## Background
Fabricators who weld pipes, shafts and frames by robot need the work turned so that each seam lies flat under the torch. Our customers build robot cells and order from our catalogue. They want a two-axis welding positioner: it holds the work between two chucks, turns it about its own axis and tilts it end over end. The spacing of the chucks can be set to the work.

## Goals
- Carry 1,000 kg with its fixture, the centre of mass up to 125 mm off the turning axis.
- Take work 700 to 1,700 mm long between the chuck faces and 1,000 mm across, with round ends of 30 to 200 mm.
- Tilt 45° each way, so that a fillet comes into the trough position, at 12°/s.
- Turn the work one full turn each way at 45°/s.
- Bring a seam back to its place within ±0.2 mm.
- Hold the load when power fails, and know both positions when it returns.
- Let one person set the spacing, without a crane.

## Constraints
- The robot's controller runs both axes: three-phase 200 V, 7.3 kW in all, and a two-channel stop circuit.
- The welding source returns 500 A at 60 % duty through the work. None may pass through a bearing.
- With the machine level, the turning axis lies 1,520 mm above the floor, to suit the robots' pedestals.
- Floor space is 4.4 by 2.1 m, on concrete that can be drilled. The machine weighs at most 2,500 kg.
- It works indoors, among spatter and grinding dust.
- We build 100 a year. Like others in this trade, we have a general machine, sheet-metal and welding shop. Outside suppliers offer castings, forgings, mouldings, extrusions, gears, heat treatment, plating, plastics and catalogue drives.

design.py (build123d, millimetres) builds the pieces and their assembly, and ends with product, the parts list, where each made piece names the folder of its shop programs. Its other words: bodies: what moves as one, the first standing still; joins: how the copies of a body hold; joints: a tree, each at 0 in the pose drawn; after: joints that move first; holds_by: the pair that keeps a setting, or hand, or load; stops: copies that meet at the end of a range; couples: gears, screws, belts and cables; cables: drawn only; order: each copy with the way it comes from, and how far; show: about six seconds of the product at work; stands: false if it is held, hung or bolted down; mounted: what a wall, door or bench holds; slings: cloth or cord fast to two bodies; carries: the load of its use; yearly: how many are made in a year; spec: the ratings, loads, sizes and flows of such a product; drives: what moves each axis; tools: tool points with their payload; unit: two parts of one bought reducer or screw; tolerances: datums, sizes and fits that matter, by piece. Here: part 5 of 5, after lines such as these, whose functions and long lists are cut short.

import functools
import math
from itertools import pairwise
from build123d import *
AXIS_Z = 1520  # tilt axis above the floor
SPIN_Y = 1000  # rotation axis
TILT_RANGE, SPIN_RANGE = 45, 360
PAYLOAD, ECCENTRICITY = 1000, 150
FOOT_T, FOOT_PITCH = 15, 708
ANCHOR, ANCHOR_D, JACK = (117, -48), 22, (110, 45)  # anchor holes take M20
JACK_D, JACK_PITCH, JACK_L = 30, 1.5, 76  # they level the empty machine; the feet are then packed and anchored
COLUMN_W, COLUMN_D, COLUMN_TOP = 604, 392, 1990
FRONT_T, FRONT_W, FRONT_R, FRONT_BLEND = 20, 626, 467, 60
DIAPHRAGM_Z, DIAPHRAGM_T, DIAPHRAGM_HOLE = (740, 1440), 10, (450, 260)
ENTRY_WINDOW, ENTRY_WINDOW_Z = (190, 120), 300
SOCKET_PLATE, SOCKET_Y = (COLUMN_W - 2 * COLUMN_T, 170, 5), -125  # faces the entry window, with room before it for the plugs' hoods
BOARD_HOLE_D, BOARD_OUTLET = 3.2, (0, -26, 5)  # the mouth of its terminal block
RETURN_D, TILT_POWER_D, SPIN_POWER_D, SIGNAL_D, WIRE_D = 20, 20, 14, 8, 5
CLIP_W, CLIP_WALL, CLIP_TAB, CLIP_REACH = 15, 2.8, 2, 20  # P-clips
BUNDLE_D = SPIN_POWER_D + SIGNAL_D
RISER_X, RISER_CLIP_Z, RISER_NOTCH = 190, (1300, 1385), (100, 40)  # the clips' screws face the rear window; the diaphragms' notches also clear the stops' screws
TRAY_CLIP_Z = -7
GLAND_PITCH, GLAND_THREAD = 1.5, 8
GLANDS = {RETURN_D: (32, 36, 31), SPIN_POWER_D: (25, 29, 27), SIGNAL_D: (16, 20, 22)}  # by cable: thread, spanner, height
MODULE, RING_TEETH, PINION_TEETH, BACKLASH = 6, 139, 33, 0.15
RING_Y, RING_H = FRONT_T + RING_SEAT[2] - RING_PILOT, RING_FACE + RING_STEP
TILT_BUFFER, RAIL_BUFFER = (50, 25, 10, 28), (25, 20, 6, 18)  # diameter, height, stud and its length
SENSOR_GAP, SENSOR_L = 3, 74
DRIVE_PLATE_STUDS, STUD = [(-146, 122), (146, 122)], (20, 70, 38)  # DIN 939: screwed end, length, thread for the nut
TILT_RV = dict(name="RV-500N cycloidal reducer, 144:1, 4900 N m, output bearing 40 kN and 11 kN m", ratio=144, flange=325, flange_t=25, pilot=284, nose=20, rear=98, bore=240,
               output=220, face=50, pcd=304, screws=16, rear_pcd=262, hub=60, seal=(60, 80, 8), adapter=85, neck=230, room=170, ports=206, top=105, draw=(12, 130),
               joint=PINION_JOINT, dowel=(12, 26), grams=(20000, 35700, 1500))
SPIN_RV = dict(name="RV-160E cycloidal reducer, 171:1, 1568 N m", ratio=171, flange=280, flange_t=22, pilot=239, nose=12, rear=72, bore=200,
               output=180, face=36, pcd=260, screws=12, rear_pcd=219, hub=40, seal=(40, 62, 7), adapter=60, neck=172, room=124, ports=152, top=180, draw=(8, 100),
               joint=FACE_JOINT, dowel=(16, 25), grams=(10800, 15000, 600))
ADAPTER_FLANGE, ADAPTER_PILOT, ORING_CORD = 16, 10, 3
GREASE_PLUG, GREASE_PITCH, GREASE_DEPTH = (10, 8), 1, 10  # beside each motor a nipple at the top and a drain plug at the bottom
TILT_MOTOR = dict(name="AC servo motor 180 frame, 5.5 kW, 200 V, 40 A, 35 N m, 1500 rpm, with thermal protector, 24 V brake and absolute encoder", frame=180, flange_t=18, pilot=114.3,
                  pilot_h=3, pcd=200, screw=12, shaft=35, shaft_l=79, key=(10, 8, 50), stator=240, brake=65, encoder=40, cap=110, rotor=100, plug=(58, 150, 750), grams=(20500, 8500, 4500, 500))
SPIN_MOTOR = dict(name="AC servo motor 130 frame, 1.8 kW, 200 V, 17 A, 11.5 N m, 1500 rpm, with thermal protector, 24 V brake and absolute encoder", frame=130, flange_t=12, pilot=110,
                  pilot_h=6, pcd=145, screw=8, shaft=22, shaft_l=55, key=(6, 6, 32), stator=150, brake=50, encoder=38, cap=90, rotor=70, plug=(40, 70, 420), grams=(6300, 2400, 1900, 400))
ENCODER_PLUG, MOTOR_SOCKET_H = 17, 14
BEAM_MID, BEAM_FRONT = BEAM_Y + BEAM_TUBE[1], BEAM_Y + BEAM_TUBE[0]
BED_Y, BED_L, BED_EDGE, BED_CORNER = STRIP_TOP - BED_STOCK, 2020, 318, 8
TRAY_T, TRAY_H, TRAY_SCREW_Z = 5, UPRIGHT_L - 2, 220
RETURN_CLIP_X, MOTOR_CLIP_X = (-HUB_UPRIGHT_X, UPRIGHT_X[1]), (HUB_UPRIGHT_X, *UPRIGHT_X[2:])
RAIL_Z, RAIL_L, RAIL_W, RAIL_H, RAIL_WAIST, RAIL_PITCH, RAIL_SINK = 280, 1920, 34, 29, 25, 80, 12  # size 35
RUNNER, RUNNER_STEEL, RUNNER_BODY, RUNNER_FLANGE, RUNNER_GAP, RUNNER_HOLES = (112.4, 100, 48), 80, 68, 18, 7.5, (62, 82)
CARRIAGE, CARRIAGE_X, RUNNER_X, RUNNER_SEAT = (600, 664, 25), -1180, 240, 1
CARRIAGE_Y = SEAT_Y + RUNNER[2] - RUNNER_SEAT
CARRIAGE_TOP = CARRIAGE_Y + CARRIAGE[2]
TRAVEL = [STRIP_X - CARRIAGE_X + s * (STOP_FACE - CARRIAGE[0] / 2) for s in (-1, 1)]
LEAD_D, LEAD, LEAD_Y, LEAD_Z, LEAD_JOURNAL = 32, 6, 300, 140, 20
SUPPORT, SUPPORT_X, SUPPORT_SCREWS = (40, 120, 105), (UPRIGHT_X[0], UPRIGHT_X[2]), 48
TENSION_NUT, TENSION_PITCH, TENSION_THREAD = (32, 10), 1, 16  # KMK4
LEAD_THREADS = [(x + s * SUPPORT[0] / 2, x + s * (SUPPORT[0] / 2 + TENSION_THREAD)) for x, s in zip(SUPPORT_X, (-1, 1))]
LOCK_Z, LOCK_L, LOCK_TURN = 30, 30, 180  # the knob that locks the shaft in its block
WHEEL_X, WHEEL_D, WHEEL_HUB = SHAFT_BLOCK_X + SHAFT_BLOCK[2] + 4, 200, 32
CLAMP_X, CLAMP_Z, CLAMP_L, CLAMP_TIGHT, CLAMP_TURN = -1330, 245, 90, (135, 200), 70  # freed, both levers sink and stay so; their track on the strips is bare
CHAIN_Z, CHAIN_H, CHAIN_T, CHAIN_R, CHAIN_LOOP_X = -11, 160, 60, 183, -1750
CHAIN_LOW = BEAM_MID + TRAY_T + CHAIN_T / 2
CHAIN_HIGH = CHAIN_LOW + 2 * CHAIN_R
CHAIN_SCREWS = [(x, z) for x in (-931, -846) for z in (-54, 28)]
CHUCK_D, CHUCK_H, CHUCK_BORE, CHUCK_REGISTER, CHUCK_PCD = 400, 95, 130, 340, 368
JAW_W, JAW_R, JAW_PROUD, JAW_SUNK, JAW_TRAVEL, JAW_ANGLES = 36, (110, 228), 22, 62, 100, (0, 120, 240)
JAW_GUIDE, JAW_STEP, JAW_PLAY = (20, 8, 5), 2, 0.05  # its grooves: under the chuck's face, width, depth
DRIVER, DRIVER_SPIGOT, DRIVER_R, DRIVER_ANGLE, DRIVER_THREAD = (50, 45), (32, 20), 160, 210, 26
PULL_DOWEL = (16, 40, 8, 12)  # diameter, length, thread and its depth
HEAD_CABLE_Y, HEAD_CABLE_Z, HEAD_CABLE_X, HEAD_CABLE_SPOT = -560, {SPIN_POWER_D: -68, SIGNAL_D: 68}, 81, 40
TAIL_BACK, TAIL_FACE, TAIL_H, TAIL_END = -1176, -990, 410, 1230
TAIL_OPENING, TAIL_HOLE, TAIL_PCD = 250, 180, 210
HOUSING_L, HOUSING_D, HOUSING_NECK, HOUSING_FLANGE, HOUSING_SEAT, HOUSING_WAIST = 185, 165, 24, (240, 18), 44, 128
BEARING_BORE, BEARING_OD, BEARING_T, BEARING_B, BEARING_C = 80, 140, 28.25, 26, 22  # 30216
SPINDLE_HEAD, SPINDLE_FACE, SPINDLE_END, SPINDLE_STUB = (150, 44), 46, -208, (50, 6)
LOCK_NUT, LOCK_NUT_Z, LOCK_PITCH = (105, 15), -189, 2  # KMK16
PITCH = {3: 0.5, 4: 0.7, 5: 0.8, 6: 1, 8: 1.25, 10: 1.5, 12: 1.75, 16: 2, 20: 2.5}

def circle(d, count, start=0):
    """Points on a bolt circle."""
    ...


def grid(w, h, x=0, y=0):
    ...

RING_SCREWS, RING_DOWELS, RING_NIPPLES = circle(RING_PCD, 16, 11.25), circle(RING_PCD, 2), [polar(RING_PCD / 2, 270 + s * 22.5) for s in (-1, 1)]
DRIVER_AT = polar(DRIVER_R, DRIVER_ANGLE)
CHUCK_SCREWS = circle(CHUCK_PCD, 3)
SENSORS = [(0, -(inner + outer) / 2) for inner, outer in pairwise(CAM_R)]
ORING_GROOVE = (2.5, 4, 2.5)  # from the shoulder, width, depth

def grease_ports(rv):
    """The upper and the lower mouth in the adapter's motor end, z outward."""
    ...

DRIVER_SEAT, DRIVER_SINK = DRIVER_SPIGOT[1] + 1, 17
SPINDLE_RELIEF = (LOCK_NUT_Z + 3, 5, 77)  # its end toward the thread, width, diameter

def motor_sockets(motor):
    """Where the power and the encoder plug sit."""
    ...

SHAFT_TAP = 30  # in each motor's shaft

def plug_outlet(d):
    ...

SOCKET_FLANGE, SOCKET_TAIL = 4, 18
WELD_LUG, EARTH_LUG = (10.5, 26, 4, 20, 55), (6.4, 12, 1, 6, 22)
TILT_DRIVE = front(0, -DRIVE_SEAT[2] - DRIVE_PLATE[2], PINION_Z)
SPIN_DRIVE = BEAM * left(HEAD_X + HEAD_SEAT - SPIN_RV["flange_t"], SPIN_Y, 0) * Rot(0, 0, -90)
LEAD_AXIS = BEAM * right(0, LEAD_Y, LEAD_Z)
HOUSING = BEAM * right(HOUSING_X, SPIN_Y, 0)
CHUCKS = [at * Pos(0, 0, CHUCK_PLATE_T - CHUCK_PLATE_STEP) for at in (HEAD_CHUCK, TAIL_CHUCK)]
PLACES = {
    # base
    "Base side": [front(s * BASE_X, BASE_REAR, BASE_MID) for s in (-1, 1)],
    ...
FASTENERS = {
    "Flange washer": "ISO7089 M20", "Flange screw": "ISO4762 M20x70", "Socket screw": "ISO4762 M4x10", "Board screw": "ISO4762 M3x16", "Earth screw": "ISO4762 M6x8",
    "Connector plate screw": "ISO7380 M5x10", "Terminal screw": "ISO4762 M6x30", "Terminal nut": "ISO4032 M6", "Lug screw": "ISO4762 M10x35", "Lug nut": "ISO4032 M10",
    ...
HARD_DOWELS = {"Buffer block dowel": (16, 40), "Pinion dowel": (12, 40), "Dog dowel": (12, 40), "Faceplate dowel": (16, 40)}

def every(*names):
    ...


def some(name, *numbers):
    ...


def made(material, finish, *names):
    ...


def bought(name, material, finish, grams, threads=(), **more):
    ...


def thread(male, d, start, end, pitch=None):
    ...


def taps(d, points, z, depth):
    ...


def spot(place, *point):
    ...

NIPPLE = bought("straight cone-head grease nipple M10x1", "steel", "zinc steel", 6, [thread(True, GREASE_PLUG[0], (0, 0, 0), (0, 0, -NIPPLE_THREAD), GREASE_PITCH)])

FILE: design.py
def drive_pieces(name, rv, motor, case_finish):
    power, encoder = motor_sockets(motor)
    (b, h, length), (shaft, seal, w), (plug, amperes, grams) = motor["key"], rv["seal"], motor["plug"]
    return {
        f"{name} reducer case": bought(rv["name"], "steel", case_finish, rv["grams"][0], taps(8, circle(rv["rear_pcd"], 8, 22.5), -rv["rear"], 18)),
        f"{name} reducer output": bought(rv["name"], "steel", "ground steel", rv["grams"][1], taps(16, circle(*rv["joint"][0]), rv["face"], -32)),
        f"{name} reducer input gear": bought(rv["name"], "case-hardened steel", "ground steel", rv["grams"][2]),
        f"{name} motor stator": bought(motor["name"], "aluminium, iron and copper", "black paint", motor["grams"][0], [thread(True, plug, spot(power, 0, 0, 0), spot(power, 0, 0, -10), 1)]),
        f"{name} motor rotor": bought(motor["name"], "steel and magnets", "ground steel", motor["grams"][1], taps(motor["screw"], [(0, 0)], motor["shaft_l"], -SHAFT_TAP)),
        f"{name} motor brake": bought(motor["name"], "steel", "dark grey paint", motor["grams"][2]),
        f"{name} motor encoder": bought(motor["name"], "aluminium", "red paint", motor["grams"][3], [thread(True, ENCODER_PLUG, spot(encoder, 0, 0, 0), spot(encoder, 0, 0, -10), 1)]),
        f"{name} O-ring": {"bought": f"ORING {rv['bore'] - 2 * ORING_GROOVE[2]:g}x{ORING_CORD}", "material": "rubber NBR", "finish": "black rubber"},
        f"{name} input seal": bought(f"rotary shaft seal {shaft} x {seal} x {w}, type A, nbr", "rubber", "black rubber", 30),
        f"{name} grease plug": bought("taper pipe plug DIN906 M10x1", "steel", "zinc steel", 4, [thread(True, GREASE_PLUG[0], (0, 0, 0), (0, 0, -GREASE_PLUG[1]), GREASE_PITCH)]),
        f"{name} grease nipple": NIPPLE,
        f"{name} motor key": bought(f"parallel key DIN6885 A {b} x {h} x {length}, steel C45", "steel C45", "bright steel", round(b * h * length * 0.0075)),
        f"{name} power plug": bought(f"keyed angle plug M{plug}, 6 poles, 630 V, {amperes} A", "zinc", "nickel", grams, [thread(False, plug, (0, 0, 0), (0, 0, -9), 1)]),
        f"{name} encoder plug": bought("keyed angle plug M17, 12 poles, shielded", "zinc", "nickel", 60, [thread(False, ENCODER_PLUG, (0, 0, 0), (0, 0, -9), 1)]),
    }


STEEL, BLUE, BLACK, PALE = "mild steel S235", "#1160e0 paint", "#262628 paint", "#d6d2d6 paint"
SLEWING = f"crossed-roller slewing ring 620 x 846 x {RING_H} with hardened outer gear, module 6, 139 teeth, sealed, greased through its seat"
RAILS = f"profile rail 35, {RAIL_L} long, with flanged carriages, 49.5 kN, metal scrapers against spatter"
LEAD_SET, WELD_TERMINAL = "trapezoidal lead screw Tr32x6, ends machined, with bronze flange nut", "insulated feed-through terminal for the welding return, 500 A"
TAPER, THRUST_BEARING, CHUCK = "taper roller bearing 30216, 80 x 140 x 28.25", "single-direction axial ball bearing 51104, 20 x 35 x 10", "three-jaw scroll chuck K11-400, bore 130, with a seat 32 H7 and M16 in its face"
ROLLER_BEARING = "cylindrical roller bearing NU 1010 C3, 50 x 80 x 16, 46 kN, packed with grease"

PIECES = {
    **made("structural steel S355", BLACK, "Base side"),
    **made(STEEL, BLACK, "Cross tube", "Nut bar", "Base cap", "Deck", "Foot plate", "Foot gusset", "Beam tube", "Upright", "Hub upright", "Deep upright", "Hub plate",
           "Beam plug", "Beam cap", "Rail strip", "Filler strip", "Head plate", "Support pad", "Cover bracket", "End bracket", "Chain foot", "Chain arm"),
    **made(STEEL, BLUE, "Column flange", "Column shell", "Front plate", "Top plate", "Diaphragm", "Side rib", "Socket plate", "Ring seat", "Drive seat", "Bearing stand", "Hub disc",
           "Carriage", "Tailstock shell", "Tailstock front", "Tailstock end", "Tailstock gusset", "Faceplate", "Chain tray", "Cable tray", "End plate"),
    **made(STEEL, "blackened steel", "Reducer plate", "Bearing plate", "Stop dog", "Limit cam", "Buffer block", "Rail stop", "Screw support", "Nut bracket", "Holder pillar"),
    **made(STEEL, "zinc steel", "Head chuck plate", "Tail chuck plate"),
    **made("steel DC01", BLUE, "Rail cover", "Short rail cover", "Cable duct", "Short cable duct"),
    **made("steel DC01", "blackened steel", "Head shim"),
    **made("aluminium 6063-T6", "aluminium", "Screw cover"),
    **made("steel DC01", PALE, "Rear cover", "Rear cover rim", "Connector plate", "Upper guard band", "Lower guard band", "Guard lug", "Pinion guard wall", "Pinion guard face",
           "Headstock lid", "Motor cover", "Motor cover rim", "Contact cover", "Contact cover rim"),
    **made("steel C45", "blackened steel", "Tilt motor adapter", "Rotation motor adapter", "Bearing housing", "Seal sleeve", "Wheel shaft", "Eccentric bush", "Driver"),
    **made("steel C45", "nickel", "Chuck spacer"),
    **made("case-hardening steel 16MnCr5", "ground steel", "Pinion"),
    **made("alloy steel 42CrMo4", "ground steel", "Tail spindle"),
    **made("cast iron", BLUE, "Headstock"),
    **made("acetal (POM)", "white plastic", "Cable sleeve"),
    **made("phenolic laminate", "#1c1410 plastic", "Head insulator", "Tail insulator", "Centring ring", "Insulating bush", "Contact holder"),
    **made("brass C360", "brass", "Slip disc", "Shaft block"),
    **made("copper", "copper", "Earth contact"),
    **made("spring steel", "blackened steel", "Contact spring"),
    **made("FR4", "green plastic", "Backup board"),
    **{name: {"bought": kind, "finish": "blackened steel" if kind[3:7] in ("4762", "7380") else "zinc steel"} for name, kind in FASTENERS.items()},
    **{name: bought(f"hardened dowel pin {d} m6 x {length}, steel, ISO 8734", "hardened steel", "ground steel", round(0.006 * d * d * length)) for name, (d, length) in HARD_DOWELS.items()},
    **drive_pieces("Tilt", TILT_RV, TILT_MOTOR, "dark grey paint"),
    **drive_pieces("Rotation", SPIN_RV, SPIN_MOTOR, "dark grey paint"),
    "Levelling screw": bought(f"hollow levelling screw M30x1.5 x {JACK_L}", "steel", "zinc steel", 275, [thread(True, JACK_D, (0, 0, 0), (0, 0, JACK_L - 14), JACK_PITCH)]),
    "Levelling nut": bought("thin hexagon nut M30x1.5", "steel", "zinc steel", 85, [thread(False, JACK_D, (0, 0, 0), (0, 0, 10), JACK_PITCH)]),
    "Eye bolt": bought("eye bolt DIN580 M16, 700 kg, steel C15E, zinc-plated", "forged steel C15E", "zinc steel", 273, [thread(True, 16, (0, 0, -27), (0, 0, 0))]),
    "Power socket": bought("heavy-duty panel socket 16B, keyed, 3 x 100 A, 3 x 70 A, 4 x 16 A and earth", "aluminium", "grey paint", 320),
    "Signal socket": bought("heavy-duty panel socket 16B, keyed, 40 x 10 A", "aluminium", "grey paint", 240),
    "Board spacer": bought("spacer sleeve 3.2 x 6 x 8", "nylon", "white plastic", 0.2),
    "Earth lug": bought("ring terminal 10 mm2, M6", "copper", "tin", 3),
    "Return lug": bought("tubular cable lug 120 mm2, M10", "copper", "tin", 70),
    "Lug washer": bought("thick washer DIN7349 M10, 25 x 4", "steel", "zinc steel", 12.7),
    "Conical washer": bought("conical spring washer DIN6796 M10, 23 x 2.5, 3.2 high when free", "spring steel", "zinc steel", 6.5),
    "Terminal body": bought(WELD_TERMINAL, "phenolic", "black plastic", 65),
    "Terminal bar": bought(WELD_TERMINAL, "copper", "blackened steel", 115),
    "Tilt buffer": bought("polyurethane stop buffer 50 x 25, 90 Shore A, stud M10 x 28", "polyurethane rubber on steel", "black rubber", 110, [thread(True, TILT_BUFFER[2], (0, 0, 0), (0, 0, -TILT_BUFFER[3]))]),
    "Rail buffer": bought("rubber stop buffer 25 x 20, stud M6 x 18", "rubber on steel", "black rubber", 20, [thread(True, 6, (0, 0, 0), (0, 0, -RAIL_BUFFER[3]))]),
    "Limit sensor": bought("inductive safety sensor M18x1, flush, 5 mm, 24 V, two monitored channels, with M12 plug", "brass", "nickel", 60, [thread(True, 18, (0, 0, 0), (0, 0, 12 - SENSOR_L), 1)]),
    "Sensor nut": bought("hex lock nut M18x1", "brass", "nickel", 8, [thread(False, 18, (0, 0, 0), (0, 0, 4), 1)]),
    "Slewing inner ring": bought(SLEWING, "bearing steel", "ground steel", 48000),
    "Slewing gear ring": bought(SLEWING, "bearing steel", "ground steel", 59000),
    "Ring grease nipple": NIPPLE,
    "Reducer plate stud": bought(f"stud DIN939 M16 x {STUD[1]}, class 10.9", "steel", "blackened steel", 130,
                                 [thread(True, 16, (0, 0, 0), (0, 0, -STUD[0])), thread(True, 16, (0, 0, STUD[1] - STUD[2]), (0, 0, STUD[1]))]),
    "Roller inner ring": bought(ROLLER_BEARING, "bearing steel 100Cr6", "ground steel", 80),
    "Roller outer ring": bought(ROLLER_BEARING, "bearing steel 100Cr6", "ground steel", 190),
    "Head dowel": bought("hardened pull dowel 16 m6 x 40 with M8 thread, ISO 8735", "hardened steel", "ground steel", 55, taps(PULL_DOWEL[2], [(0, 0)], 0, PULL_DOWEL[3])),
    "Rail": bought(RAILS, "bearing steel", "ground steel", round(6.3 * RAIL_L)),
    "Runner block": bought(RAILS, "bearing steel", "ground steel", 1560, taps(10, grid(*RUNNER_HOLES), RUNNER[2], -RUNNER_FLANGE)),
    "Lead screw": bought(LEAD_SET, "steel", "bright steel", 12300, [thread(True, LEAD_JOURNAL, (0, 0, a), (0, 0, b), TENSION_PITCH) for a, b in LEAD_THREADS]),
    "Lead nut": bought(LEAD_SET, "bronze", "bronze", 900),
    "Counter nut": bought("short bronze flange nut Tr32x6 with slotted flange, to take up play", "bronze", "bronze", 480),
    "Support bush": bought("sintered bronze bush 20 x 26 x 25", "sintered bronze", "bronze", 37),
    "Thrust bearing seat": bought(THRUST_BEARING, "bearing steel 100Cr6", "ground steel", 15),
    "Thrust bearing race": bought(THRUST_BEARING, "bearing steel 100Cr6", "ground steel", 25),
    "Tension nut": bought("shaft nut KMK4 with locking insert, M20x1", "steel", "blackened steel", 35, [thread(False, LEAD_JOURNAL, (0, 0, 0), (0, 0, TENSION_NUT[1]), TENSION_PITCH)]),
    "Shaft coupling": bought("rigid sleeve coupling 18 x 36 x 60, for cross pins", "steel", "blackened steel", 350),
    "Cross pin": bought("spring pin ISO8752 6 x 36", "spring steel", "blackened steel", 5),
    "Shaft lock": bought("star knob 40, M8x30 stud with brass tip, DIN 6336", "thermoset and steel", "black plastic", 38, [thread(True, 8, (0, 0, 0), (0, 0, LOCK_L))]),
    "Handwheel": bought(f"spoked handwheel {WHEEL_D}, bore 18, cross-drilled, with handle", "cast iron", "black paint", 2000),
    "Faceplate washer": bought("hardened washer ISO7092 M16, 28 x 2.5, 300 HV", "steel", "zinc steel", 7.6),
    "Insulated washer": bought("hardened thick washer DIN6340 M12, 35 x 5", "steel", "blackened steel", 32),
    "Insulating washer": bought("glass-epoxy G11 insulating washer 16 x 35 x 3", "glass epoxy", "#b8c088 plastic", 4.3),
    "Drive pin": bought("glass-epoxy G11 dowel 20 h9 x 45", "glass epoxy", "#b8c088 plastic", 26),
    "Contact link": bought("flexible copper braid 120 mm2, 88 between holes, M10", "copper", "tin", 130),
    "Sleeve washer": bought("large or penny washer ISO7093 M6, 18 x 1.6, zinc steel", "zinc steel", "zinc steel", 2.8),
    "Holder washer": bought("large or penny washer ISO7093 M8, 24 x 2, zinc steel", "zinc steel", "zinc steel", 6.2),
    "Clamp lever": bought("adjustable clamping lever M12 x 90 with brass tip, lever 108 mm", "steel and zinc", "black paint", 335, [thread(True, 12, (0, 0, 0), (0, 0, CLAMP_L))]),
    "Cable chain": bought("closed energy chain 140 x 46, R 183, 1.6 m, with end links", "PA6", "#262628 plastic", 5100),
    "Chuck": bought(CHUCK, "steel", "#d2d0d2 paint", 64200, taps(16, CHUCK_SCREWS, 0, 26) + taps(16, [DRIVER_AT], CHUCK_H - DRIVER_SEAT, -DRIVER_THREAD)),
    "Chuck jaw": bought(CHUCK, "hardened steel", "#d2d0d2 paint", 2600),
    "Head chuck screw": bought("low-head socket screw DIN7984 M16x30", "steel", "blackened steel", 68, [thread(True, 16, (0, 0, 0), (0, 0, -30))]),
    "Return clip": bought("rubber-lined cable clip for 20 mm, M6", "zinc steel", "zinc steel", 16),
    "Motor clip": bought("rubber-lined cable clip for 22 mm, M6", "zinc steel", "zinc steel", 17),
    **{name: bought(f"nickel-plated gland M{GLANDS[d][0]}x1.5 for a cable of {d} mm", "brass", "nickel", grams, [thread(True, GLANDS[d][0], (0, 0, 0), (0, 0, -GLAND_THREAD), GLAND_PITCH)])
       for name, d, grams in (("Return gland", RETURN_D, 130), ("Power gland", SPIN_POWER_D, 73), ("Encoder gland", SIGNAL_D, 30))},
    "Bearing cup": bought(TAPER, "bearing steel 100Cr6", "ground steel", 528),
    "Bearing cone": bought(TAPER, "bearing steel 100Cr6", "ground steel", 1072),
    "Spindle seal": bought("rotary shaft seal 110 x 140 x 12, type A, nbr", "rubber", "black rubber", 130),
    "Lock nut": bought("shaft nut KMK16 with locking insert, M80x2", "steel", "blackened steel", 400, [thread(False, BEARING_BORE, (0, 0, 0), (0, 0, LOCK_NUT[1]), LOCK_PITCH)]),
}
PIECES["Foot plate"]["threads"] = [thread(False, JACK_D, (*JACK, FOOT_T), (*JACK, 0), JACK_PITCH)]
PIECES["Front plate"]["threads"] = [thread(False, d, (*at, FRONT_T), (*at, 0), 1) for d, points in ((18, SENSORS), (GREASE_PLUG[0], RING_NIPPLES)) for at in points]
for adapter, rv in (("Tilt motor adapter", TILT_RV), ("Rotation motor adapter", SPIN_RV)):
    PIECES[adapter]["threads"] = [thread(False, GREASE_PLUG[0], spot(at, 0, 0, 0), spot(at, 0, 0, -GREASE_DEPTH), GREASE_PITCH) for at in grease_ports(rv)]
PIECES["Tail spindle"]["threads"] = [thread(True, BEARING_BORE, (0, 0, SPINDLE_END), (0, 0, SPINDLE_RELIEF[0]), LOCK_PITCH)]
PIECES["Tail chuck screw"]["finish"] = "zinc steel"

INSULATED, HEAD_BUSHES, TAIL_BUSHES = ("Insulating bush", "Insulating washer", "Insulated washer", "Insulated screw"), range(1, 13), range(13, 21)
COLUMN_CLIPS, COLUMN_CLIP_SCREWS = some("Return clip", 1, 2) + some("Motor clip", 1, 2), some("Clip screw", 1, 2, 5, 6)
BEAM_CLIPS, BEAM_CLIP_SCREWS = some("Return clip", 3, 4) + some("Motor clip", 3, 4, 5), some("Clip screw", 3, 4, 7, 8, 9)
LUG_STACK = ("Lug washer", "Conical washer", "Lug screw")
HEAD_WASHERS, TAIL_WASHERS = some("Faceplate washer", *range(1, 7)), some("Faceplate washer", *range(7, 13))

JAWS = {f"{end} jaw {k}": (f"{end} spindle", f"Chuck-{n + 1}", 3 * n + k) for n, end in enumerate(("head", "tail")) for k in (1, 2, 3)}  # its spindle, chuck and number
BODIES = {
    "column": [],
    "pinion": every("Pinion", "Pinion dowel", "Pinion screw", "Roller inner ring", "Tilt reducer output"),
    "tilt rotor": every("Tilt motor rotor", "Tilt motor key", "Tilt reducer input gear", "Tilt input screw"),
    "beam": every("Slewing gear ring", "Hub disc", "Stop dog", "Dog dowel", "Dog screw", "Limit cam", "Cam screw", "Hub screw", "Hub dowel",
                  "Cable duct", "Short cable duct", "Duct screw", "Thrust bearing seat", "Screw cover", "Screw cover screw", "Shaft block", "Shaft block screw", "Beam tube", "Upright", "Hub upright", "Deep upright", "Hub plate", "Beam plug", "Beam cap",
                  "Rail strip", "Filler strip", "Head plate", "Support pad", "Cover bracket", "End bracket", "Beam washer", "Beam screw", "Chain tray", "Cable tray", "Tray screw",
                  "Rail cover", "Short rail cover", "Rail cover screw", "End plate", "End plate screw", "Rail", "Rail screw", "Rail stop", "Stop screw", "Rail buffer", "Screw support",
                  "Support bush", "Support screw", "Cable chain", "Chain screw", "Headstock", "Head shim", "Head dowel", "Head washer", "Head screw", "Headstock lid", "Lid screw", "Motor cover",
                  "Motor cover rim", "Motor cover screw", "Power gland", "Encoder gland", *[f"Rotation {part}" for part in (
                      "reducer case", "motor stator", "motor brake", "motor encoder", "motor adapter", "O-ring", "input seal", "power plug", "encoder plug", "reducer screw",
                      "adapter screw", "motor screw", "grease plug", "grease nipple")]) + BEAM_CLIPS + BEAM_CLIP_SCREWS,
    "head spindle": [*every("Rotation reducer output", "Faceplate dowel", "Faceplate screw", "Head insulator", "Centring ring", "Drive pin", "Head chuck plate", "Head chuck screw", "Driver", "Driver screw"),
                     "Faceplate-1", "Chuck-1", *HEAD_WASHERS, *[copy for name in INSULATED for copy in some(name, *HEAD_BUSHES)]],
    "rotation rotor": every("Rotation motor rotor", "Rotation motor key", "Rotation reducer input gear", "Rotation input screw"),
    "lead screw": every("Lead screw", "Thrust bearing race", "Tension nut", "Shaft coupling", "Wheel shaft", "Cross pin", "Handwheel"),
    "shaft lock": ["Shaft lock-1"],
    "tailstock": [*every("Runner block", "Lead nut", "Counter nut", "Nut bracket", "Nut screw", "Carriage", "Runner screw", "Nut bracket screw", "Chain foot", "Chain foot screw", "Chain arm", "Arm screw", "Tailstock shell",
                         "Tailstock front", "Tailstock end", "Tailstock gusset", "Return gland", "Tail insulator", "Bearing housing", "Bearing cup", "Spindle seal", "Holder pillar",
                         "Contact holder", "Holder washer", "Holder screw", "Earth contact", "Contact spring", "Contact link", "Contact cover", "Contact cover rim", "Contact cover screw"),
                  *some("Eye bolt", 3, 4), "Return lug-2", *[copy for name in LUG_STACK for copy in some(name, 2, 3)],
                  *[copy for name in INSULATED for copy in some(name, *TAIL_BUSHES)]],
    "tail spindle": [*every("Tail spindle", "Bearing cone", "Seal sleeve", "Lock nut", "Slip disc", "Slip disc screw", "Chuck spacer", "Tail chuck plate", "Tail chuck screw", "Spacer screw"),
                     "Faceplate-2", "Chuck-2", *TAIL_WASHERS],
    **{name: some("Chuck jaw", k) for name, (_, _, k) in JAWS.items()},
    "upper clamp": ["Clamp lever-1"],
    "lower clamp": ["Clamp lever-2"],
}


def joined(how, these, those):
    """Each of these with its own one of those, or all with the only one."""
    return [[a, b, how] for a, b in zip(these, those * len(these) if len(those) == 1 else those)]


TUBES, STRIPS, SIDES = every("Beam tube"), every("Rail strip"), every("Base side")
# MAG fillet welds; covers and guards by TIG. Screws from M8 to M16 are class 10.9, M20 class 8.8; they go in with thread locker, which is no join here
JOINS = [
    *[join for side in SIDES for join in joined("weld", every("Cross tube"), [side])],
    *joined("weld", every("Nut bar", "Base cap"), SIDES * 3),
    *joined("weld", SIDES, ["Deck-1"]),
    *joined("weld", every("Foot plate"), [side for side in SIDES for _ in range(3)]),
    *joined("weld", every("Foot gusset"), [side for side in SIDES for _ in range(3)]),
    *joined("weld", every("Foot gusset"), every("Foot plate")),
    *joined("weld", every("Column flange", "Diaphragm", "Socket plate", "Front plate", "Top plate", "Side rib"), ["Column shell-1"]),
    *joined("weld", every("Column flange", "Top plate", "Side rib", "Ring seat", "Drive seat", "Bearing stand"), ["Front plate-1"]),
    *joined("weld", every("Rear cover", "Motor cover", "Contact cover"), every("Rear cover rim", "Motor cover rim", "Contact cover rim")),
    *joined("weld", every("Guard lug"), ["Upper guard band-1"] * 3 + some("Lower guard band", 1, 1, 2, 2) + ["Pinion guard wall-1"] * 4),
    ["Pinion guard face-1", "Pinion guard wall-1", "weld"],
    *[join for beam in TUBES for join in joined("weld", every("Upright", "Hub upright", "Deep upright", "Hub plate", "Head plate"), [beam])],
    *joined("weld", every("Hub upright"), ["Hub plate-1"]),
    *joined("weld", every("Beam plug", "Beam cap", "Rail strip", "Filler strip"), TUBES * 4),
    *joined("weld", every("Support pad"), some("Upright", 1, 3)),
    *joined("weld", every("End bracket", "Cover bracket"), STRIPS * 3 + every("Filler strip")),
    *joined("weld", every("Chain arm"), ["Chain foot-1"]),
    *joined("weld", every("Tailstock shell", "Tailstock front", "Tailstock gusset"), ["Carriage-1"]),
    *joined("weld", every("Tailstock front", "Tailstock end", "Tailstock gusset"), ["Tailstock shell-1"]),
    ["Tailstock end-1", "Tailstock front-1", "weld"],
    *joined("glue", every("Drive pin"), ["Head chuck plate-1"]),
    *joined("press", every("Buffer block dowel"), ["Front plate-1"]),
    *joined("press", every("Roller inner ring", "Roller outer ring"), ["Pinion-1", "Bearing plate-1"]),
    *joined("press", every("Dog dowel"), ["Hub disc-1"]),
    # the other dowels, seals and bushes are sold oversize for an H7 bore, and drawn at its size
    *joined("press", every("Ring dowel"), ["Slewing inner ring-1"]),
    *joined("press", every("Pinion dowel"), ["Tilt reducer output-1"]),
    *joined("press", every("Hub dowel"), ["Hub disc-1"]),
    *joined("press", every("Faceplate dowel"), ["Rotation reducer output-1"]),
    *joined("press", every("Cross pin"), ["Lead screw-1", "Wheel shaft-1", "Wheel shaft-1"]),
    *joined("press", every("Head dowel"), ["Headstock-1"]),
    *joined("press", every("Tilt input seal", "Rotation input seal"), every("Tilt motor adapter", "Rotation motor adapter")),
    *joined("press", every("Support bush"), every("Screw support")),
    *joined("press", every("Bearing cup", "Spindle seal"), ["Bearing housing-1"]),
    *joined("press", every("Bearing cone"), ["Tail spindle-1"]),
]

X, Y, Z = (1, 0, 0), (0, 1, 0), (0, 0, 1)
NX, NY, NZ = (-1, 0, 0), (0, -1, 0), (0, 0, -1)


def way(place, direction=Z):
    return [round(v, 5) for v in (place * Pos(*direction)).position - place.position]


def put(what, source=None, travel=200):
    """One step: all copies of a piece, a list of copies, or a group."""
    what = [what] if isinstance(what, str) and (what[0] == "@" or what not in PLACES) else every(what) if isinstance(what, str) else what
    return {"put": what, **({"from": list(source), "travel": travel} if source else {})}


def by_hatch(copy):
    """In through the column's rear window, and then a little to the side."""
    name, k = copy.rsplit("-", 1)
    x, _, _ = spot(PLACES[name][int(k) - 1], 0, 0, 0)
    return {"put": [copy], "path": [[0, -40, 0], [-x / 4, 0, 0], [0, -COLUMN_D, 0]]}


def group(name, *steps):
    return {"group": name, "steps": list(steps)}


def drive_steps(name, frame):
    """Reducer, sealed adapter and keyed motor, built on the bench."""
    back, ahead = way(frame, NZ), way(frame)
    return [
        put(every(f"{name} reducer case", f"{name} reducer output")),
        group(f"{name} adapter", put(f"{name} motor adapter"), put(f"{name} input seal", back), put(f"{name} O-ring", ahead), put(every(f"{name} grease nipple", f"{name} grease plug"), back)),
        put(f"@{name} adapter", back),
        put(f"{name} adapter screw", back),
        group(f"{name} motor", put(every(*[f"{name} motor {part}" for part in ("stator", "rotor", "brake", "encoder")])), put(f"{name} motor key", way(frame, X)),
              put(f"{name} reducer input gear", ahead), put(f"{name} input screw", ahead)),
        put(f"@{name} motor", back, 300),
        put(f"{name} motor screw", back, 400),
    ]


def cover_steps(name, source):
    return [group(name, put(f"{name} rim"), put(name, source)), put(f"@{name}", source, 400), put(f"{name} screw", source, 300)]


def insulated(numbers, source):
    return [put(some(name, *numbers), source, 300) for name in INSULATED]


ORDER = [
    # base
    put("Base side-1"), put("Cross tube", X, 700), put("Base side-2", X), put("Nut bar", NY, 500),
    put(some("Base cap", 1, 2), NY), put(some("Base cap", 3, 4), Y), put("Foot plate", NZ, 50), put("Foot gusset", Z), put("Deck", Z),
    put("Levelling screw", Z), put("Levelling nut", Z),
    # column
    group("column",
          put("Column shell"), put(every("Diaphragm", "Socket plate"), Y, 450), put("Column flange", NZ),
          group("column front", put("Front plate"), put("Drive seat", NY), put(every("Ring seat", "Bearing stand"), Y)), put("@column front", Y), put("Top plate", Z),
          put(some("Side rib", 1, 2), NX), put(some("Side rib", 3, 4), X), put(some("Eye bolt", 1, 2), Z)),
    put("@column", Z), put("Flange washer", Z, 30), put("Flange screw", Z, 100), *map(by_hatch, COLUMN_CLIPS), put(COLUMN_CLIP_SCREWS, NY, 450),
    put(every("Power socket", "Signal socket", "Board spacer", "Earth lug"), NY, 450), put("Backup board", NY, 450), put(every("Socket screw", "Board screw", "Earth screw"), NY, 450),
    # tilt bearing and drive
    put("Cable sleeve", Y), put("Sleeve washer", Y), put("Sleeve screw", Y),
    *[{"put": some(name, 1, 2), "path": [[0, -100, 0], [0, 0, -60], [0, -COLUMN_D, 0]]} for name in ("Limit sensor", "Sensor nut")],
    put(every("Ring grease nipple", "Reducer plate stud"), NY, 450), put("Buffer block dowel", Y),
    *[step for k, at in enumerate(PLACES["Tilt buffer"], 1) for step in (group(f"tilt stop {k}", put(f"Buffer block-{k}"), put(f"Tilt buffer-{k}", way(at))), put(f"@tilt stop {k}", Y))],
    put("Buffer block screw", Y),
    group("hub",
          put("Hub disc"), put("Hub dowel", Y), put("Dog dowel", NY), put("Stop dog", NY), put("Dog screw", NY), put("Limit cam", NY), put("Cam screw", NY),
          put(every("Slewing inner ring", "Slewing gear ring"), NY), put("Hub screw", NY), put("Ring dowel", NY)),
    put("@hub", Y), put("Ring screw", Y),
    group("tilt drive", *drive_steps("Tilt", TILT_DRIVE), put("Reducer plate", Y), put("Tilt reducer screw", NY, 500), put("Pinion dowel", Y), put("Pinion", Y), put("Pinion screw", Y),
          put("Roller inner ring", Y), put(every("Tilt power plug", "Tilt encoder plug"), Z)),
    put("@tilt drive", NY, 600), put("Eccentric bush", NY, 600), put("Reducer plate washer", NY, 600), put(every("Reducer plate nut", "Reducer plate screw"), NY, 600),
    group("upper guard", put("Upper guard band"), put(some("Guard lug", 1, 2, 3), NY)), put("@upper guard", Y),
    group("right guard", put("Lower guard band-1"), put(some("Guard lug", 4, 5), NY)), put("@right guard", Y),
    group("left guard", put("Lower guard band-2"), put(some("Guard lug", 6, 7), NY)), put("@left guard", Y),
    put(some("Guard screw", *range(1, 8)), Y), put("Band screw", Z, 30), put("Band nut", NZ, 30),
    # beam
    group("beam frame",
          put("Beam tube-2"), put(every("Upright", "Hub upright"), Z), put("Deep upright", Z), put("Beam tube-1", Z), put("Hub plate", NY), put("Beam plug", NX), put("Beam cap", X),
          put(every("Rail strip", "Head plate", "Support pad"), Y), put("Filler strip", Y), put(every("Cover bracket", "End bracket"), Y)),
    put("@beam frame", Y), put("Beam washer", Y, 300), put("Beam screw", Y, 300),
    {"put": ["Chain tray-1"], "path": [[0, 30, 0], [-1600, 0, 0]]},
    {"put": ["Cable tray-1"], "path": [[0, 30, 0], [-3100, 0, 0]]},
    put("Tray screw", Y), put(BEAM_CLIPS, Y), put(BEAM_CLIP_SCREWS, Y), put("Cable duct", Y), put("Short cable duct", Y), put("Duct screw", Y),
    # length setting
    put("Rail", Y), put("Rail screw", Y), put(some("Runner block", 3, 4), NX, 900), put(some("Runner block", 1, 2), NX, 400),
    *[step for k, at in enumerate(PLACES["Rail buffer"], 1) for step in (group(f"rail stop {k}", put(f"Rail stop-{k}"), put(f"Rail buffer-{k}", way(at))), put(f"@rail stop {k}", Y))],
    put("Stop screw", Y),
    group("feed",
          put(every("Lead screw", "Lead nut")), put("Nut bracket", X, 1900), put("Counter nut", X, 1900), put(some("Nut screw", 1, 2, 3, 4), NX, 100), put(some("Nut screw", 5, 6, 7, 8), X, 100),
          *[step for k, out, inward in ((1, NX, X), (2, X, NX)) for step in (
              group(f"support {k}", put(f"Screw support-{k}"), put(f"Support bush-{k}", inward)), put(f"@support {k}", out),
              put([f"Thrust bearing seat-{k}", f"Thrust bearing race-{k}"], out), put(f"Tension nut-{k}", out))],
          put("Shaft coupling", X), put("Cross pin-1", Y)),
    put("@feed", Y, 300), put("Support screw", Y, 300), put("Screw cover", Y), put("Screw cover screw", Y),
    put("Wheel shaft", X, 1000), put("Cross pin-2", Y), put("Shaft block", X), put("Shaft block screw", X), put("Shaft lock", Y), put("Handwheel", X), put("Cross pin-3", Y),
    put("Cable chain", Y, 300), put("Chain screw", Y, 300),
    # tailstock
    group("tailstock",
          put("Carriage"), put("Tailstock front", Y), put("Tailstock shell", NX), put("Tailstock end", Y), put("Tailstock gusset", NX), put(some("Eye bolt", 3, 4), Y), put("Return gland", NX, 50),
          group("idler",
                put("Bearing housing"), put("Bearing cup-1", X), put("Bearing cup-2", NX), put("Bearing cone-1", X), put("Spindle seal-1", X), put("Tail spindle", X, 300),
                put("Bearing cone-2", NX), put("Seal sleeve", NX), put("Spindle seal-2", NX), put("Lock nut", NX), put("Slip disc", NX), put("Slip disc screw", NX), put("Tail insulator", NX, 300)),
          put("@idler", X, 400), *insulated(TAIL_BUSHES, NX),
          put("Holder pillar", NX),
          group("contacts", put("Contact holder"), put("Contact spring", X), put("Earth contact", X), put("Contact link", NX), put("Return lug-2", NX),
                *[put(some(name, 2, 3), NX) for name in LUG_STACK]),
          put("@contacts", NX), put("Holder washer", NX), put("Holder screw", NX), *cover_steps("Contact cover", NX)),
    put("@tailstock", Y), put(every("Runner screw", "Nut bracket screw"), Y, 100), put("Clamp lever", Y),
    group("chain bracket", put("Chain foot"), put("Chain arm", Y)), put("@chain bracket", Y, 300), put("Chain foot screw", Y, 300),
    put(some("Arm screw", 1, 2), Z, 50), put(some("Arm screw", 3, 4), NZ, 50),
    # headstock
    group("headstock",
          put("Headstock"), put(every("Power gland", "Encoder gland"), NX), group("rotation drive", *drive_steps("Rotation", SPIN_DRIVE), put("Rotation encoder plug", NY), put("Faceplate dowel", NX)),
          put("@rotation drive", NX, 500), put("Rotation reducer screw", NX), {"put": ["Rotation power plug-1"], "path": [[0, -15, 0], [-47, 0, 0], [0, 0, 300]]},
          put("Headstock lid", Z), put("Lid screw", Z), *cover_steps("Motor cover", X)),
    put("Head shim", Y), put("@headstock", Y), put("Head washer", NY, 300), put("Head screw", NY, 300), put("Head dowel", NY, 300),
    # chucks, fixed through their bores
    group("head chuck",
          put(["Chuck-1", *some("Chuck jaw", 1, 2, 3)]), group("head chuck plate", put("Head chuck plate"), put("Drive pin", X)), put("@head chuck plate", X), put("Head chuck screw", X),
          put("Centring ring", X), put("Head insulator", X), put("Faceplate-1", X), *insulated(HEAD_BUSHES, X)),
    put("@head chuck", NX), put(HEAD_WASHERS, NX), put("Faceplate screw", NX), put("Driver", NX), put("Driver screw", NX),
    put("Faceplate-2", X), put("Chuck spacer", X),
    group("tail chuck", put(["Chuck-2", *some("Chuck jaw", 4, 5, 6)]), put("Tail chuck plate", NX), put("Tail chuck screw", NX)),
    put("@tail chuck", X), put(TAIL_WASHERS, X), put("Spacer screw", X, 300),
    # with the beam propped, the mesh is set and the drive tightened; then its second bearing goes on
    group("outboard bearing", put("Bearing plate"), put("Roller outer ring", NY)), put("@outboard bearing", Y), put("Bearing plate screw", Y),
    # covers
    group("pinion guard", put("Pinion guard wall"), put(some("Guard lug", 8, 9, 10, 11), NY), put("Pinion guard face", Y)), put("@pinion guard", Y), put(some("Guard screw", 8, 9, 10, 11), Y),
    *[put(f"{name}-{k}", Z if k % 2 else NZ) for name in ("Rail cover", "Short rail cover") for k in range(1, len(PLACES[name]) + 1)],
    put(some("Rail cover screw", *range(1, 13)), Z), put(some("Rail cover screw", *range(13, 25)), NZ),
    {"put": ["End plate-1"], "path": [[-10, 0, 0], [0, -400, 0]]}, put("End plate screw", NX, 50),
    group("connector plate",
          put("Connector plate"), put(every("Terminal body", "Terminal bar"), NY), put("Terminal screw", NY), put("Terminal nut", Y), put("Return lug-1", Z),
          *[put(f"{name}-1", Z) for name in LUG_STACK], put("Lug washer-4", NZ), put("Lug nut", NZ)),
    put("@connector plate", NY), put("Connector plate screw", NY), *cover_steps("Rear cover", NY),
]


def on_body(body, *corners):
    return [(body, *corner) for corner in corners]


def cable(d, finish, *corners):
    """From its ends and corners, each (body, x, y, z), and a radius where it isn't bent at 3.5 diameters."""
    points = [Vector(corner[1:4]) for corner in corners]
    ways = [(b - a).normalized() for a, b in pairwise(points)]
    through = [(corners[0][0], points[0], ways[0])]
    for corner, point, (a, b) in zip(corners[1:], points[1:], pairwise(ways)):
        reach = (*corner, 3.5 * d)[4] * math.tan(math.radians(a.get_angle(b)) / 2)
        through += [(corner[0], p, heading) for p, heading in ((point - a * reach, a), (point + b * reach, b))]
    through.append((corners[-1][0], points[-1], ways[-1]))
    through = [through[0], *[b for a, b in pairwise(through) if (b[1] - a[1]).length > 1]]
    return {"d": d, "finish": finish, "through": [[body, [round(v, 1) for v in p], [round(v, 3) for v in heading]] for body, p, heading in through]}


def outlet(plug, d):
    return spot(PLACES[plug][0], *plug_outlet(d))


def from_socket(socket, dz, reach):
    """Out of a socket's back at this height from its middle, and up past the socket plate."""
    x, y, z = spot(PLACES[socket][0], dz, 0, -SOCKET_TAIL)
    return [(x, y, z), (x, y + reach, z), (x, y + reach, ENTRY_WINDOW_Z + SOCKET_PLATE[1])]


RISER_FOOT = DIAPHRAGM_Z[0] - 90


def motor_riser(dx, dy, top):
    """Up the front plate's back in the motor clips."""
    return [(dx - RISER_X, dy - BUNDLE_D / 2 - CLIP_WALL, z) for z in (RISER_FOOT, top)]


def return_cable():
    start, end = [spot(at, WELD_LUG[4], 0, WELD_LUG[3] / 2) for at in PLACES["Return lug"]]
    lift, z, chain_z, apex, turn = RETURN_D / 2 + CLIP_WALL, AXIS_Z + TRAY_CLIP_Z - CLIP_REACH, AXIS_Z + CHAIN_Z, CHAIN_LOOP_X - CHAIN_R, TAIL_BACK + 80
    tray, gap = BEAM_MID + TRAY_T + lift, SPIN_Y - (TAIL_OPENING + HOUSING_D) / 4
    return cable(RETURN_D, "black rubber",
                 *on_body("column", start, (0, start[1] + 80, start[2]), (0, start[1] + 80, ENTRY_WINDOW_Z + SOCKET_PLATE[1]), (RISER_X, -lift, RISER_FOOT), (RISER_X, -lift, z), (0, -220, z)),
                 *on_body("beam", (0, tray, z), (RETURN_CLIP_X[1] - 30, tray, z), (CHAIN_SCREWS[-1][0] + 30, CHAIN_LOW, chain_z), (apex, CHAIN_LOW, chain_z, CHAIN_R)),
                 *on_body("tailstock", (apex, CHAIN_HIGH, chain_z, CHAIN_R), (turn, CHAIN_HIGH, chain_z), (turn, gap, end[2]), (end[0], gap, end[2]), end))


def rotation_cable(d, finish, socket, dz, offset, plug, plug_d, before):
    """Offset from the middle of the bundle; it turns to its plug so far before it."""
    end, z, tray = outlet(plug, plug_d), AXIS_Z + TRAY_CLIP_Z + CLIP_REACH + offset, BEAM_MID + TRAY_T + BUNDLE_D / 2 + CLIP_WALL
    out, gland = MOTOR_CLIP_X[-1] + 62, (SPIN_Y + HEAD_CABLE_Y, AXIS_Z + HEAD_CABLE_Z[d])
    return cable(d, finish, *on_body("column", *from_socket(socket, dz, 96), *motor_riser(-offset, 0, z), (0, -200, z)),
                 *on_body("beam", (0, tray, z), (out, tray, z), (out, *gland), (end[0] - before, *gland), (end[0] - before, *end[1:]), end))


def tilt_cable(d, finish, socket, plug, plug_d, side, ahead):
    """Up beside the motor; ahead is how far it runs toward the front plate before it comes down."""
    end = outlet(plug, plug_d)
    y, over = end[1] + ahead, (side, *end[1:]) if end[0] else (0, end[1] + ahead, end[2])
    return cable(d, finish, *on_body("column", *from_socket(socket, 25, 72), (side, y, RISER_FOOT), (side, y, end[2]), over, end))


def sensor_cable(at, dz, dx, dy):
    end = spot(at, 0, 0, -SENSOR_L)
    return cable(WIRE_D, "grey plastic", *on_body("column", *from_socket("Signal socket", dz, 96 + dy), *motor_riser(dx, dy, sum(RISER_CLIP_Z) / 2), (end[0], end[1] - 40, end[2]), end))


def earth_wire():
    """Round the socket plate's lower edge."""
    start, back = spot(PLACES["Earth lug"][0], EARTH_LUG[4], 0, EARTH_LUG[3] / 2), from_socket("Power socket", -30, 40)
    low = ENTRY_WINDOW_Z - SOCKET_PLATE[1] / 2 - 20
    return cable(WIRE_D, "yellow plastic", *on_body("column", start, (*start[:2], low), (*back[1][:2], low), back[1], back[0]))


def backup_cable():
    """Tied to the welding return on its way down."""
    start, y = spot(PLACES["Backup board"][0], *BOARD_OUTLET), -RETURN_D - 2 * CLIP_WALL - WIRE_D
    return cable(WIRE_D, "grey plastic", *on_body("column", start, (*start[:2], start[2] - 35), (RISER_X, y, start[2] - 35), (RISER_X, y, RISER_FOOT), *from_socket("Signal socket", -32, 55)[::-1]))


# The robot's cabinet holds both servo drivers, which trip on overload, the stop button's contactors and the 24 V supply; the positioner is its axes 7 and 8.
# Rail, source, voltage and current:
#   tilt motor       driver of axis 7   200 V, 40 A, 100 A peak   power socket's 100 A contacts, 4 x 10 mm2 with a brake pair, M58 plug
#   rotation motor   driver of axis 8   200 V, 17 A, 42 A peak   power socket's 70 A contacts, 4 x 4 mm2 with a brake pair, through the cable sleeve, M40 plug
#   brakes           each driver's brake output   24 V, 1.1 and 0.8 A   in the motor's cable; the stop button drops both drivers, and both brakes shut
#   encoders         each driver's encoder input   5 V, 0.2 A   signal socket, 4 shielded pairs, one for the motor's protector, M17 plug
#   turn counts      the cell on the backup board   3.6 V, 0.1 mA   to the signal socket, and on in each encoder's third pair
#   limit sensors    the cabinet's safety relay   24 V, 30 mA   signal socket, 4 x 0.34 mm2, M12 plug; both on the column.
#                    The drive runs while the outer one is on; full speed needs the inner one too
#   earth            the power socket's earth pin to its own screw in the column, 10 mm2
#   welding return   the welding source's minus   500 A at 60 %   terminal, 120 mm2 through sleeve and chain, two sprung contacts in copper paste, slip disc,
#                    spindle, the faceplate's bare lands, nickel-plated spacer, chuck plate, tail chuck
# The sensors' M12 plugs, the cable ties and the glass-fibre sleeve from the duct to the headstock are left out
CABLES = [
    tilt_cable(TILT_POWER_D, "orange plastic", "Power socket", "Tilt power plug", TILT_MOTOR["plug"][0], -150, 90),
    tilt_cable(SIGNAL_D, "green plastic", "Signal socket", "Tilt encoder plug", ENCODER_PLUG, -110, 250),
    rotation_cable(SPIN_POWER_D, "orange plastic", "Power socket", -5, -SIGNAL_D / 2, "Rotation power plug", SPIN_MOTOR["plug"][0], 60),
    rotation_cable(SIGNAL_D, "green plastic", "Signal socket", 0, SPIN_POWER_D / 2, "Rotation encoder plug", ENCODER_PLUG, 32),
    *[sensor_cable(at, *way_up) for at, way_up in zip(PLACES["Limit sensor"], ((-22, -4.5, 7), (-17, -9, -15)))],
    earth_wire(),
    backup_cable(),
    return_cable(),
]

HEAD_CHUCK_FACE = spot(CHUCKS[0], 0, 0, CHUCK_H)[0]
GEAR_RATIO = RING_TEETH / PINION_TEETH
CLAMPS = ("upper clamp", "lower clamp")
FREE = {**dict.fromkeys(CLAMPS, CLAMP_TURN), "shaft lock": LOCK_TURN}

product = {
    "name": "Two-axis welding positioner with adjustable chuck spacing",
    "yearly": 100,
    "pieces": PIECES,
    "bodies": BODIES,
    "joins": JOINS,
    "joints": [
        {"name": "tilt", "type": "hinge", "on": "column", "moves": "beam", "at": [0, RING_Y + RING_H / 2, AXIS_Z], "axis": Y, "range": [-TILT_RANGE, TILT_RANGE]},
        {"name": "pinion", "type": "hinge", "on": "column", "moves": "pinion", "at": spot(TILT_DRIVE, 0, 0, 0), "axis": Y},
        {"name": "tilt rotor", "type": "hinge", "on": "column", "moves": "tilt rotor", "at": spot(PLACES["Tilt motor rotor"][0], 0, 0, 0), "axis": Y},
        {"name": "rotation", "type": "hinge", "on": "beam", "moves": "head spindle", "at": spot(SPIN_DRIVE, 0, 0, 0), "axis": X, "range": [-SPIN_RANGE, SPIN_RANGE]},
        {"name": "rotation rotor", "type": "hinge", "on": "beam", "moves": "rotation rotor", "at": spot(PLACES["Rotation motor rotor"][0], 0, 0, 0), "axis": X},
        {"name": "length", "type": "slide", "on": "beam", "moves": "tailstock", "at": [CARRIAGE_X, CARRIAGE_Y, AXIS_Z], "axis": X, "range": TRAVEL, "after": FREE,
         "holds_by": ["Clamp lever-1", "Rail strip-1"]},
        {"name": "handwheel", "type": "hinge", "on": "beam", "moves": "lead screw", "at": spot(LEAD_AXIS, 0, 0, SUPPORT_X[1]), "axis": X, "holds_by": ["Shaft lock-1", "Wheel shaft-1"]},
        {"name": "idler", "type": "hinge", "on": "tailstock", "moves": "tail spindle", "at": spot(HOUSING, 0, 0, -HOUSING_L / 2), "axis": X, "holds_by": "load"},
        # from tight to free; nothing keeps a lever or the knob from being turned further out
        *[{"name": name, "type": "screw", "on": "tailstock", "moves": name, "at": spot(at, 0, 0, CARRIAGE_TOP - BED_Y), "axis": Y, "pitch": PITCH[12], "range": [0, CLAMP_TURN]}
          for name, at in zip(CLAMPS, PLACES["Clamp lever"])],
        {"name": "shaft lock", "type": "screw", "on": "beam", "moves": "shaft lock", "at": spot(PLACES["Shaft lock"][0], 0, 0, LOCK_L / 2), "axis": Y, "pitch": PITCH[8], "range": [0, LOCK_TURN]},
        # a key turns each chuck's self-locking scroll, which moves its three jaws alike; they grip from 20 to 220 across
        *[{"name": name, "type": "slide", "on": spindle, "moves": name, "at": spot(PLACES["Chuck jaw"][k - 1], JAW_R[0], 0, CHUCK_H - JAW_GUIDE[0]), "axis": way(PLACES["Chuck jaw"][k - 1], X),
           "range": [-JAW_TRAVEL, 0], "holds_by": [f"Chuck jaw-{k}", chuck]} for name, (spindle, chuck, k) in JAWS.items()],
    ],
    "stops": [{"joint": "length", "at": end, "between": ["Carriage-1", buffer]} for end, buffer in zip(TRAVEL, some("Rail buffer", 1, 3))],
    "couples": [
        {"follows": "pinion", "drive": "tilt", "ratio": -GEAR_RATIO, "between": ["Pinion-1", "Slewing gear ring-1"]},
        {"follows": "tilt rotor", "drive": "pinion", "ratio": TILT_RV["ratio"], "between": ["Tilt reducer input gear-1", "Tilt reducer output-1"], "unit": True},
        {"follows": "rotation rotor", "drive": "rotation", "ratio": SPIN_RV["ratio"], "between": ["Rotation reducer input gear-1", "Rotation reducer output-1"], "unit": True},
        {"follows": "handwheel", "drive": "length", "ratio": -360 / LEAD, "between": ["Lead screw-1", "Lead nut-1"], "unit": True},
    ],
    # tilt: 35 N m x 607 x 0.76 = 16,100 N m at 14.8 degrees a second; rotation: 11.5 N m x 171 x 0.8 = 1,570 N m at 52
    # the full load asks 14,800 N m of the tilt with the chucks at their closest; the drivers hold the peaks, which are for emergency stops
    # of the teeth's 38 kN, and 61 at the peak, the tilt reducer's bearing takes 23 and 37, and the pinion's second bearing the rest
    "drives": [
        {"joint": "tilt", "by": ["Tilt motor stator-1", "Tilt motor rotor-1"], "rated": 15000, "peak": 24000, "speed": 14.5, "brake": True},
        {"joint": "rotation", "by": ["Rotation motor stator-1", "Rotation motor rotor-1"], "rated": 1500, "peak": 3900, "speed": 52, "brake": True},
    ],
    # on the head chuck's face, off the axis by the most that is allowed; the work's centre lies between the chucks, where it asks less of the tilt
    "tools": [{"on": "Chuck-1", "at": [HEAD_CHUCK_FACE, SPIN_Y + ECCENTRICITY, AXIS_Z], "payload_kg": PAYLOAD}],
    "carries": [{"on": every("Chuck"), "newtons": 9.81 * PAYLOAD}],
    "slings": [["Cable chain-1", "beam", "tailstock"]],
    # each dog is screwed on, reamed through the hub disc and marked, and its own holes are then opened to H7; the programs ream each piece alone
    "tolerances": {"together": [["Hub disc", "Stop dog"]]},
    "cables": CABLES,
    "order": ORDER,
    "show": [
        {"move": FREE, "seconds": 0.4},
        {"move": {"length": 500}, "seconds": 1.2},
        {"move": dict.fromkeys(FREE, 0), "seconds": 0.4},
        {"move": dict.fromkeys(JAWS, -60), "seconds": 0.6},
        {"move": {"tilt": 40, "rotation": 180, "idler": 180}, "seconds": 1.6},
        {"move": {"tilt": -40, "rotation": -180, "idler": -180}, "seconds": 2.4},
        {"move": {"tilt": 0, "rotation": 0, "idler": 0}, "seconds": 1.4},
    ],
    "stands": False,
    "mounted": every("Foot plate"),
    "spec": {"grams": 2200000, "volts": 200, "watts": 7300},
}
